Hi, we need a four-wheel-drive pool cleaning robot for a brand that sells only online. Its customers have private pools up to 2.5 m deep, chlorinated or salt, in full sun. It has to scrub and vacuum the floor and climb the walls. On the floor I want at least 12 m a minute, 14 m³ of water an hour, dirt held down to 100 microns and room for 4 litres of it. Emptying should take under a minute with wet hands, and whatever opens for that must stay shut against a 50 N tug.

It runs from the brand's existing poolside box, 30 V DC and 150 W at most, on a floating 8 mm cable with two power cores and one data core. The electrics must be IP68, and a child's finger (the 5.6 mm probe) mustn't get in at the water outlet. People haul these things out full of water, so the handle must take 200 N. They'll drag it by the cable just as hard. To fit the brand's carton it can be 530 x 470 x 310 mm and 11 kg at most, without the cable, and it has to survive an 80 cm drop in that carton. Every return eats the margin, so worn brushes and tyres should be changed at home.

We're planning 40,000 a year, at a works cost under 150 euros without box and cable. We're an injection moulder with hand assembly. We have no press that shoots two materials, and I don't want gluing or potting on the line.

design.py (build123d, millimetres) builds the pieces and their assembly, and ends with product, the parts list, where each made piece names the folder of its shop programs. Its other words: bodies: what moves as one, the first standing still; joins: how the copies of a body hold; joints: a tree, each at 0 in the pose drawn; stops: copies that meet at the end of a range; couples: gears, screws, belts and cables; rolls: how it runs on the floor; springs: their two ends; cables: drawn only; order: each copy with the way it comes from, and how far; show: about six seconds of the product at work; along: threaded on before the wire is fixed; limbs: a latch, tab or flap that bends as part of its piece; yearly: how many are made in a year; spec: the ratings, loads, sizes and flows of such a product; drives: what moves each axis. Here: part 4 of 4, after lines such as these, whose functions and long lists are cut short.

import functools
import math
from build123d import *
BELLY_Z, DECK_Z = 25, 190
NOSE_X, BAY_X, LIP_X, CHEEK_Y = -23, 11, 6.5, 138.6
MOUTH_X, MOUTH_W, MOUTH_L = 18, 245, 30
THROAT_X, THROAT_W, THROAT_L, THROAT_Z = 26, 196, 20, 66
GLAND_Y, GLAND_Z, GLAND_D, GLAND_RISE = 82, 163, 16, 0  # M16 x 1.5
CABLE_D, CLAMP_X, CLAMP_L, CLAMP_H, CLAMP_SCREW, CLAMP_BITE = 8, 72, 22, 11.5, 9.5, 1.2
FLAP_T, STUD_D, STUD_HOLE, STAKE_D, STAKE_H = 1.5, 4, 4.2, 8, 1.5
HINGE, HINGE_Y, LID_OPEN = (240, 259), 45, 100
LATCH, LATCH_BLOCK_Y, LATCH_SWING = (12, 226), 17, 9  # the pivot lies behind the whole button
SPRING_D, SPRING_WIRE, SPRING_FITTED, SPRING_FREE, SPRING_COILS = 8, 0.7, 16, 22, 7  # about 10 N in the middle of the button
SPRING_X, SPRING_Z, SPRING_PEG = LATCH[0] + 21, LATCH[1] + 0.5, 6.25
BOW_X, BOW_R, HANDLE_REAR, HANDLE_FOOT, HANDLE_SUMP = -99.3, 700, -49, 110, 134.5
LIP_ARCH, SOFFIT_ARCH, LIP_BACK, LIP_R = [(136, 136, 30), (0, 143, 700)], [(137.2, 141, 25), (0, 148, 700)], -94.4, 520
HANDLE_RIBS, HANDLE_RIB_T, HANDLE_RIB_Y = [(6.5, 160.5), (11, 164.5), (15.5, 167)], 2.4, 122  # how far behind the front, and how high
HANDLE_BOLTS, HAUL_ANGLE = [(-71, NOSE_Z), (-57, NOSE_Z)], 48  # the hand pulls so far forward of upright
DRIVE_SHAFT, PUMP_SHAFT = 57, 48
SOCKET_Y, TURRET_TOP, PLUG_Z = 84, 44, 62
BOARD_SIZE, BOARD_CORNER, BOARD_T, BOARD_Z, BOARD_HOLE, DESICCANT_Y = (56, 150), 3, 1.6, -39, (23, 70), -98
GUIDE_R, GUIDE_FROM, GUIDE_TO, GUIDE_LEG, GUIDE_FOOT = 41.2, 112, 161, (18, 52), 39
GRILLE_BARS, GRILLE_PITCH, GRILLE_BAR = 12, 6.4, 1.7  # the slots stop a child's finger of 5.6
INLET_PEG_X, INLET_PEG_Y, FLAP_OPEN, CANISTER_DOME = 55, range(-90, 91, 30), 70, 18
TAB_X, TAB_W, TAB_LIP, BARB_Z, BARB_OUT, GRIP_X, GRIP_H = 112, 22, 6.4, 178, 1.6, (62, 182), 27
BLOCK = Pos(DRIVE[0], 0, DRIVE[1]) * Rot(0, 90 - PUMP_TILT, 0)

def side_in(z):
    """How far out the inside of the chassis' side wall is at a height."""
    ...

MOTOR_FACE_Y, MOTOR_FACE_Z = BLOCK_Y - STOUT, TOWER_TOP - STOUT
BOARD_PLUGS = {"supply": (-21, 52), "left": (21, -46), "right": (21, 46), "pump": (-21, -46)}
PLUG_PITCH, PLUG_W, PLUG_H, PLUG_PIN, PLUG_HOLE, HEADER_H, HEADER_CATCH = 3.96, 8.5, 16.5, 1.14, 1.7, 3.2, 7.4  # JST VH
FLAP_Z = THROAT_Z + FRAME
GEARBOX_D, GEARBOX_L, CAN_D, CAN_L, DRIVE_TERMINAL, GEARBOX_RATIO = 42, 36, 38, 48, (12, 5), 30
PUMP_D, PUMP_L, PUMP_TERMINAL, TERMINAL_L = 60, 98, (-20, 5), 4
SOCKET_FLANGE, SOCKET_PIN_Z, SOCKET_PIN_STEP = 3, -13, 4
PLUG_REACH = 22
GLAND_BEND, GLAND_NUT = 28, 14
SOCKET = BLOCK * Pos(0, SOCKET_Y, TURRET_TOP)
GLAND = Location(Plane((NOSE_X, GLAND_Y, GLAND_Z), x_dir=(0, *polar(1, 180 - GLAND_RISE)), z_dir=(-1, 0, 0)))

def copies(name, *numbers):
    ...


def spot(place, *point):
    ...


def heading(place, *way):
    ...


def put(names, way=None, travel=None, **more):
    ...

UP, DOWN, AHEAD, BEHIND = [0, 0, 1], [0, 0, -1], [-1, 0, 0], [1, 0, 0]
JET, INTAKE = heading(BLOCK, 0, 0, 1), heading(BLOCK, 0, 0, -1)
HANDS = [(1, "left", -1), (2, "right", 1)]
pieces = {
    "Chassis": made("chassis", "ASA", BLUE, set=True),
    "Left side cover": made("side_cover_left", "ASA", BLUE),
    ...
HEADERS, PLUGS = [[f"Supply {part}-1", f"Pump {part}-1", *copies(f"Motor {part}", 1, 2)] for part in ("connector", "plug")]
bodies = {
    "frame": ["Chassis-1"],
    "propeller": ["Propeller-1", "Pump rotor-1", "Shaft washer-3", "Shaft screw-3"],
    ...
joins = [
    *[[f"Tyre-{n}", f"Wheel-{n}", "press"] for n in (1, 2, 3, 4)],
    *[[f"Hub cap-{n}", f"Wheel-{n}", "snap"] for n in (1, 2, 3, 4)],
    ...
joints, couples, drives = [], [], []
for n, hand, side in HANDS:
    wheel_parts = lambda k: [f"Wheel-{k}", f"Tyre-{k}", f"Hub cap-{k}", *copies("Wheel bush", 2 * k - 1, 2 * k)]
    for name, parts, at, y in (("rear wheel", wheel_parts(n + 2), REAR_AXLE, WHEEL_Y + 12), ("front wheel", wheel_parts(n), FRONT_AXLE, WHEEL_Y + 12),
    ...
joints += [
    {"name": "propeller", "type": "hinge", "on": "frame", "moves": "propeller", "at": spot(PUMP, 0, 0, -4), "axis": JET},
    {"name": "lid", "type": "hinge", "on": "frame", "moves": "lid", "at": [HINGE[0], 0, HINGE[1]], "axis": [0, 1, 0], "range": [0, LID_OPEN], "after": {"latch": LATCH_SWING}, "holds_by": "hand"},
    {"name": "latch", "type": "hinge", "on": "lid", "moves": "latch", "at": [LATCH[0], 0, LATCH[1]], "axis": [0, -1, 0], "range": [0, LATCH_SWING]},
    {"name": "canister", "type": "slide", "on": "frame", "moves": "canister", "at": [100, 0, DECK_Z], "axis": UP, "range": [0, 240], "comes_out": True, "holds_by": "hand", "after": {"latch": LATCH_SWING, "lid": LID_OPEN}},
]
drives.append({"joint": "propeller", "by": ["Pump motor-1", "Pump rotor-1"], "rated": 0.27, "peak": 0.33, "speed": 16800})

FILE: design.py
block = [put(["Motor housing-1"]), put(["Socket-1"], JET, 20), put(["Socket nut-1"], INTAKE, 80)]
for n, hand, side in HANDS:
    block += [put([f"{part}-{n}" for part in ("Gearbox", "Gearbox output", "Drive motor", "Drive rotor")], path=[[0, -side * (DRIVE_SHAFT + 2), 0], [70 * v for v in INTAKE]]),
              put(copies("Motor screw", *range(4 * n - 3, 4 * n + 1)), [0, side, 0], 70)]
block += [put(["Pump motor-1", "Pump rotor-1"], INTAKE, 180), put(copies("Motor screw", 9, 10, 11, 12), JET, 60)]
for n, way in ((1, [0, -1, 0]), (2, [0, 1, 0]), (3, JET)):
    block += [{"group": f"seal {n}", "steps": [put([f"Seal carrier-{n}"]), *[put([f"Lip seal-{k}"], way, 20) for k in (2 * n - 1, 2 * n)], put([f"O-ring-{n}"], [-v for v in way], 10)]},
              put([f"@seal {n}"], way, 60), put(copies("Carrier screw", 2 * n - 1, 2 * n), way, 60)]
block += [
    {"group": "tray", "steps": [put(["Motor cover-1"]),
                                {"group": "board", "steps": [put(["Control board-1"]), put(HEADERS, JET, 10)]},
                                put(["@board"], JET, 20), put(copies("Board screw", 1, 2, 3, 4), JET, 30), put(["Desiccant-1"], JET, 30), put(["Gasket-1"], JET, 20),
                                put(PLUGS, JET, 15)]},  # the tray lies beside the housing for this, and the leads then fold in along the motors
    put(["@tray"], INTAKE, 30), put(copies("Flange screw", *range(1, 11)), INTAKE, 35),
    put(["Propeller-1"], JET, 25), put(["Shaft washer-3"], JET, 10), put(["Shaft screw-3"], JET, 20),
    put(["Flow guide-1"], JET, 115), put(copies("Guide screw", 1, 2, 3, 4), JET, 140),
]

order = [
    put(["Chassis-1"]), *[put(copies("Axle insert", n, n + 2), [0, side, 0], 40) for n, _, side in HANDS], put(["Cable gland-1"], AHEAD, 80), put(["Gland nut-1"], path=[[14, 0, 0], [0, 0, 45]]),
    {"group": "motor block", "steps": block}, put(["@motor block"], UP, 160), put(["Cable plug-1"], path=[[12 * v for v in JET], [0, 0, 130]]),
    put(["Cable clamp-1"], path=[[0, -10, 0], [0, 0, 50]]), put(copies("Clamp screw", 1, 2), [0, 1, 0], 50),
    {"group": "handle", "steps": [put(["Handle underside-1"]), put(copies("Handle nut", 1, 2, 3, 4), UP, 20)]},
    put(["@handle"], AHEAD, 60), put(copies("Drain flap", 1, 2), BEHIND, 60), put(["Skid-1"], DOWN, 15), put(["Skid screw-1"], DOWN, 20),
    {"group": "brush", "steps": [put(["Centre bush-1"]), *[put([f"Brush carrier-{n}"], [0, side, 0], 25) for n, _, side in HANDS]]},
    put(["@brush"], AHEAD, 120),
]
for n, hand, side in HANDS:
    out = [0, side, 0]
    order += [put([*copies("Block screw", 2 * n - 1, 2 * n), *copies("Handle bolt", 2 * n - 1, 2 * n), f"Gear pin-{n}", f"Idler pin-{n}"], out, 60),
              put([f"Front gear-{n}", f"Drive gear-{n}"], out, 50), put([f"Idler-{n}"], out, 50), put([f"Shaft washer-{n}"], out, 20), put([f"Shaft screw-{n}"], out, 30),
              put([f"{hand.capitalize()} side cover-1"], out, 55), put(copies("Cover screw", *range(4 * n - 3, 4 * n + 1)), out, 50),
              put([f"Brush pinion-{n}"], out, 75), put([f"Brush screw-{n}"], out, 90)]
    for k in (n, n + 2):
        order += [{"group": f"wheel {k}", "steps": [put([f"Wheel-{k}"]), put([f"Wheel bush-{2 * k - 1}"], [0, -side, 0], 15), put([f"Wheel bush-{2 * k}"], out, 25), put([f"Tyre-{k}"], out, 42)]},
                  put([f"@wheel {k}"], out, 45), put([f"Axle-{k}"], out, 80), put([f"Hub cap-{k}"], out, 20)]
order += [
    # The mesh panels lie in the moulds, and the frames are moulded over them
    {"group": "canister", "steps": [put(["Canister-1"]), put(["Floor mesh-1", "Slope mesh-1"], UP, 170), put(["Front mesh-1"], path=[[8, 0, 0], [0, 0, 140]]), put(["Back mesh-1"], path=[[-8, 0, 0], [0, 0, 170]]),
                                    *[put([f"Side mesh-{n}"], path=[[0, -side * 3, 0], [0, 0, 170]]) for n, _, side in HANDS], put(["Inlet flap-1"], UP, 140),
                                    {"group": "canister top", "steps": [put(["Canister top-1"]), put(copies("Top mesh", 1, 2), UP, 35)]}, put(["@canister top"], UP, 20)]},
    put(["@canister"], UP, 220),
    {"group": "hood", "steps": [put(["Lid-1"]), put(["Left window-1", "Right window-1", "Lid float-1", "Latch spring-1", *copies("Post tip", 1, 2)], DOWN, 90),
                                {"group": "latch", "steps": [put(["Latch-1"]), *[put([f"Hinge block-{n + 2}"], [0, side, 0], 30) for n, _, side in HANDS]]},
                                put(["@latch"], DOWN, 60),
                                {"group": "shell", "steps": [put(["Shell-1"]), put(copies("Hinge block", 1, 2), DOWN, 150), put(copies("Hinge screw", 1, 2, 3, 4), DOWN, 150)]},
                                # The spring holds the latch off its seats until its blocks are screwed down, so the deck passes the hook
                                put(["@shell"], path=[[-3.3, 0, -3.3], [0, 0, -100]], aside=dict.fromkeys(["Latch-1", *copies("Hinge block", 3, 4)], [0, 0, -4.2])),
                                put(copies("Hinge screw", 5, 6, 7, 8), DOWN, 130),
                                *[put([f"Hinge pin-{n}"], path=[[0, -side * 15, 0], [0, 0, -150]]) for n, _, side in HANDS], put(copies("Tail float", 1, 2), DOWN, 110)]},
    put(["@hood"], UP, 170), put([*copies("Shell screw", 1, 2), *copies("Handle screw", 1, 2)], DOWN, 210), put(["Grille-1"], JET, 30), put(copies("Grille screw", 1, 2), JET, 30),
    put(["Bottom plate-1"], DOWN, 85), put(copies("Plate screw", 1, 2, 3, 4), DOWN, 100), *[put([mat], in_place="wound") for mat in copies("Brush mat", 1, 2)],
]


def lead(d, colour, points, first, last):
    """A lead inside the motor block, through points of the block's frame."""
    ways = [first, *[None] * (len(points) - 2), last]
    return {"d": d, "finish": f"{colour} plastic", "through": [["frame", spot(BLOCK, *p), *([heading(BLOCK, *way)] if way else [])] for p, way in zip(points, ways)]}


def service_loop(x, side):
    """A lead's slack, folded into the room beside a gearmotor."""
    return [(x, side * y, z) for y, z in ((66, -10), (84, -7), (94, 5), (82, 17), (60, 16))]


# Electrics. The poolside box gives 30 V DC, 5 A at most, and is the stop circuit: it switches this rail off, also on overload or when the data core falls silent. It and the swivel lie up the cable.
#   30 V, 5 A: floating cable (25 m, 2 x 1.5 mm2 and a data core; 0.58 ohm), gland, clamp, plug, socket, three leads, J1. Fuse F1 of 6.3 A backs up a failed box.
#   3.3 V, 15 mA: regulator U1 on the board, for controller U2, accelerometer U5, dual comparator U6, current amplifier U7 and thermistor R15 (all on the board, joined by tracks).
#   Left and right gearmotor, 0.9 A rated: H-bridges U3 and U4 (3.6 A), which chop at 2.2 A (the wheels' peak), J2 and J3, two leads of 0.5 mm2 each.
#     Shunts R11 and R12 give U2 each drive's current: after half a second at the limit it backs off, and after three tries it stops with a left or right drive error.
#   Pump motor, 4.4 A rated, with a thermal cut-out: transistor Q1 with diode D2 and shunt R7, which U7 reads; J4, the only plug of four poles; two leads of 1 mm2. U2 pulses it at 2 kHz, and starts it softly, before the drives.
#     At 5.3 A (its peak) U6 holds Q1 off for 1 ms without U2, so a jammed propeller harms neither Q1 nor the motor.
#     The propeller takes 2.9 A (0.18 N m) with a clean filter and 3.5 A with a full one, and that tells air from water too.
#   Load on the rail, with the cable's loss: 4.1 A cleaning, and 4.7 A with a full filter and both drives at their rating.
#     U2 adds the three currents and holds the sum at 4.8 A by the pump's duty: with both drives at their peak the pump keeps 70% of its speed. Its setting for walls is 60 to 80% of its power.
#   Duty sets 24 V at the motors. Every lead in the block is over 160 long, so the tray can lie beside the housing. There is no brake, encoder or fan.
PLUG_TOP, LOOP_X = BOARD_Z + BOARD_T + PLUG_H, 28
GLAND_MOUTH, CLAMPED_Y = heading(GLAND, 1, 0, 0), side_in(GLAND_Z) - CABLE_D / 2
cables = [{"d": CABLE_D, "finish": "#1d4f9e plastic", "through": [
    ["frame", spot(SOCKET, 0, PLUG_REACH, PLUG_Z - TURRET_TOP), [0, 1, 0]], ["frame", [222, 132.5, 160], [-0.94, 0, 0.34]], ["frame", [170, 132.5, 167], AHEAD],
    *[["frame", [x, CLAMPED_Y, GLAND_Z], AHEAD] for x in (TAB_X + TAB_W, CLAMP_X, CLAMP_X - CLAMP_L)],
    ["frame", [12.5, 108, GLAND_Z], [0, -1, 0]], ["frame", [NOSE_X + 9, GLAND_Y, GLAND_Z], AHEAD], ["frame", spot(GLAND, 0, 0, 5), AHEAD],
    *[["frame", spot(GLAND, GLAND_BEND + k * GLAND_NUT, 0, 5 + GLAND_BEND), GLAND_MOUTH] for k in (0, 1)],
    ["frame", [-45, -10, 172], [0.25, -0.88, 0.4]], ["frame", [-38, -46, 212], [0.05, -0.42, 0.9]], ["frame", [-34, -70, 310], [0.05, -0.1, 1]]]}]
for k, colour in ((-1, "red"), (0, "white"), (1, "black")):
    (x, y), start = BOARD_PLUGS["supply"], SOCKET_Y + k * SOCKET_PIN_STEP
    loop = [(k * 2.4 - LOOP_X, *at) for at in ((101, 19), (113, 7), (101, -6), (83, -6), (73, 6), (63, 17))]
    cables.append(lead(2, colour, [(0, start, TURRET_TOP + SOCKET_PIN_Z), (-9, start + 1, 23.6), (k - 21, start + 5, 22), *loop, (k * 1.2 - 25, y + k * 2, 4), (x, y + k * PLUG_PITCH, PLUG_TOP)], (0, 0, -1), (0, 0, -1)))
for k, colour in ((-1, "red"), (1, "black")):
    for n, hand, side in HANDS:
        x, y = BOARD_PLUGS[hand]
        end, pin = MOTOR_FACE_Y - GEARBOX_L - CAN_L - TERMINAL_L, y - side * k * PLUG_PITCH / 2
        cables.append(lead(1.6, colour, [(k * DRIVE_TERMINAL[1], side * end, -DRIVE_TERMINAL[0]), (12 + k, side * (20 + k * 2), -14), (LOOP_X - 2 - k, side * 32, -14), *service_loop(LOOP_X - k, side),
                                         (x + 3, pin, 3), (x, pin, PLUG_TOP)], (0, -side, 0), (0, 0, -1)))
    x, y = BOARD_PLUGS["pump"]
    pin = y - k * PLUG_PITCH / 2
    cables.append(lead(2, colour, [(PUMP_TERMINAL[0], k * PUMP_TERMINAL[1], MOTOR_FACE_Z - PUMP_L - TERMINAL_L), (-23 - k, -12 + k * 5, -20 - k * 2), (-LOOP_X - k * 1.2, -36, -16), *service_loop(-LOOP_X - k * 1.2, -1),
                                   (x - 3, pin, 3), (x, pin, PLUG_TOP)], (0, 0, -1), (0, 0, -1)))

product = {
    "name": "Four-wheel-drive pool cleaning robot",
    "yearly": 40000,
    "pieces": pieces,
    "bodies": bodies,
    "joins": joins,
    "joints": joints,
    "couples": couples,
    "drives": drives,
    "stops": [{"joint": "canister", "at": 0, "between": ["Canister-1", "Chassis-1"]},
              {"joint": "lid", "at": 0, "between": ["Lid-1", "Shell-1"]}, {"joint": "lid", "at": LID_OPEN, "between": ["Lid-1", "Shell-1"]},
              {"joint": "latch", "at": 0, "between": ["Latch-1", "Hinge block-3"]}, {"joint": "latch", "at": LATCH_SWING, "between": ["Latch-1", "Lid-1"]}],
    "springs": [{"copy": "Latch spring-1", "from": ["latch", [SPRING_X, 0, SPRING_Z]], "to": ["lid", [SPRING_X, 0, SPRING_Z + SPRING_FITTED]]}],
    "limbs": [{"name": "inlet flap", "of": "Inlet flap-1", "box": [[THROAT_X - 4, -110, FLAP_Z - 1], [INLET_PEG_X - 5, 110, FLAP_Z + 3]], "at": [INLET_PEG_X - 5, 0, FLAP_Z + FLAP_T], "axis": [0, 1, 0], "range": [0, FLAP_OPEN]}],
    "rolls": {"along": AHEAD, "wheels": [["left front wheel", "Tyre-1"], ["right front wheel", "Tyre-2"], ["left rear wheel", "Tyre-3"], ["right rear wheel", "Tyre-4"]], "driven_by": "left rear wheel"},
    "cables": cables,
    "order": order,
    "show": [{"move": {"left rear wheel": 200, "right rear wheel": 200, "propeller": 2160, "inlet flap": FLAP_OPEN}, "seconds": 2.5, "steady": True},
             {"move": {"latch": LATCH_SWING, "inlet flap": 0}, "seconds": 0.4}, {"move": {"lid": LID_OPEN}, "seconds": 1}, {"move": {"canister": 200}, "seconds": 1},
             {"move": {"canister": 0}, "seconds": 0.8}, {"move": {"lid": 0}, "seconds": 0.8}, {"move": {"latch": 0}, "seconds": 0.2}],
    "spec": {"size": [480, 430, 270], "grams": 9500, "volts": 30, "watts": 150, "ip": 68,  # the motor block is sealed; all else is flooded
             "flows": [{"of": "water", "in": [MOUTH_X + MOUTH_L / 2, 0, BELLY_Z + 2], "out": spot(BLOCK, GRILLE_PITCH, 25, GUIDE_TO + 3), "open": {"inlet flap": FLAP_OPEN}}],
             "loads": [{"on": "Handle underside-1", "newtons": 200, "way": heading(Rot(Y=-HAUL_ANGLE), 0, 0, 1), "at": [BOW_X + HANDLE_RIBS[1][0], 0, SOFFIT_ARCH[1][1] - 1]}]},
}
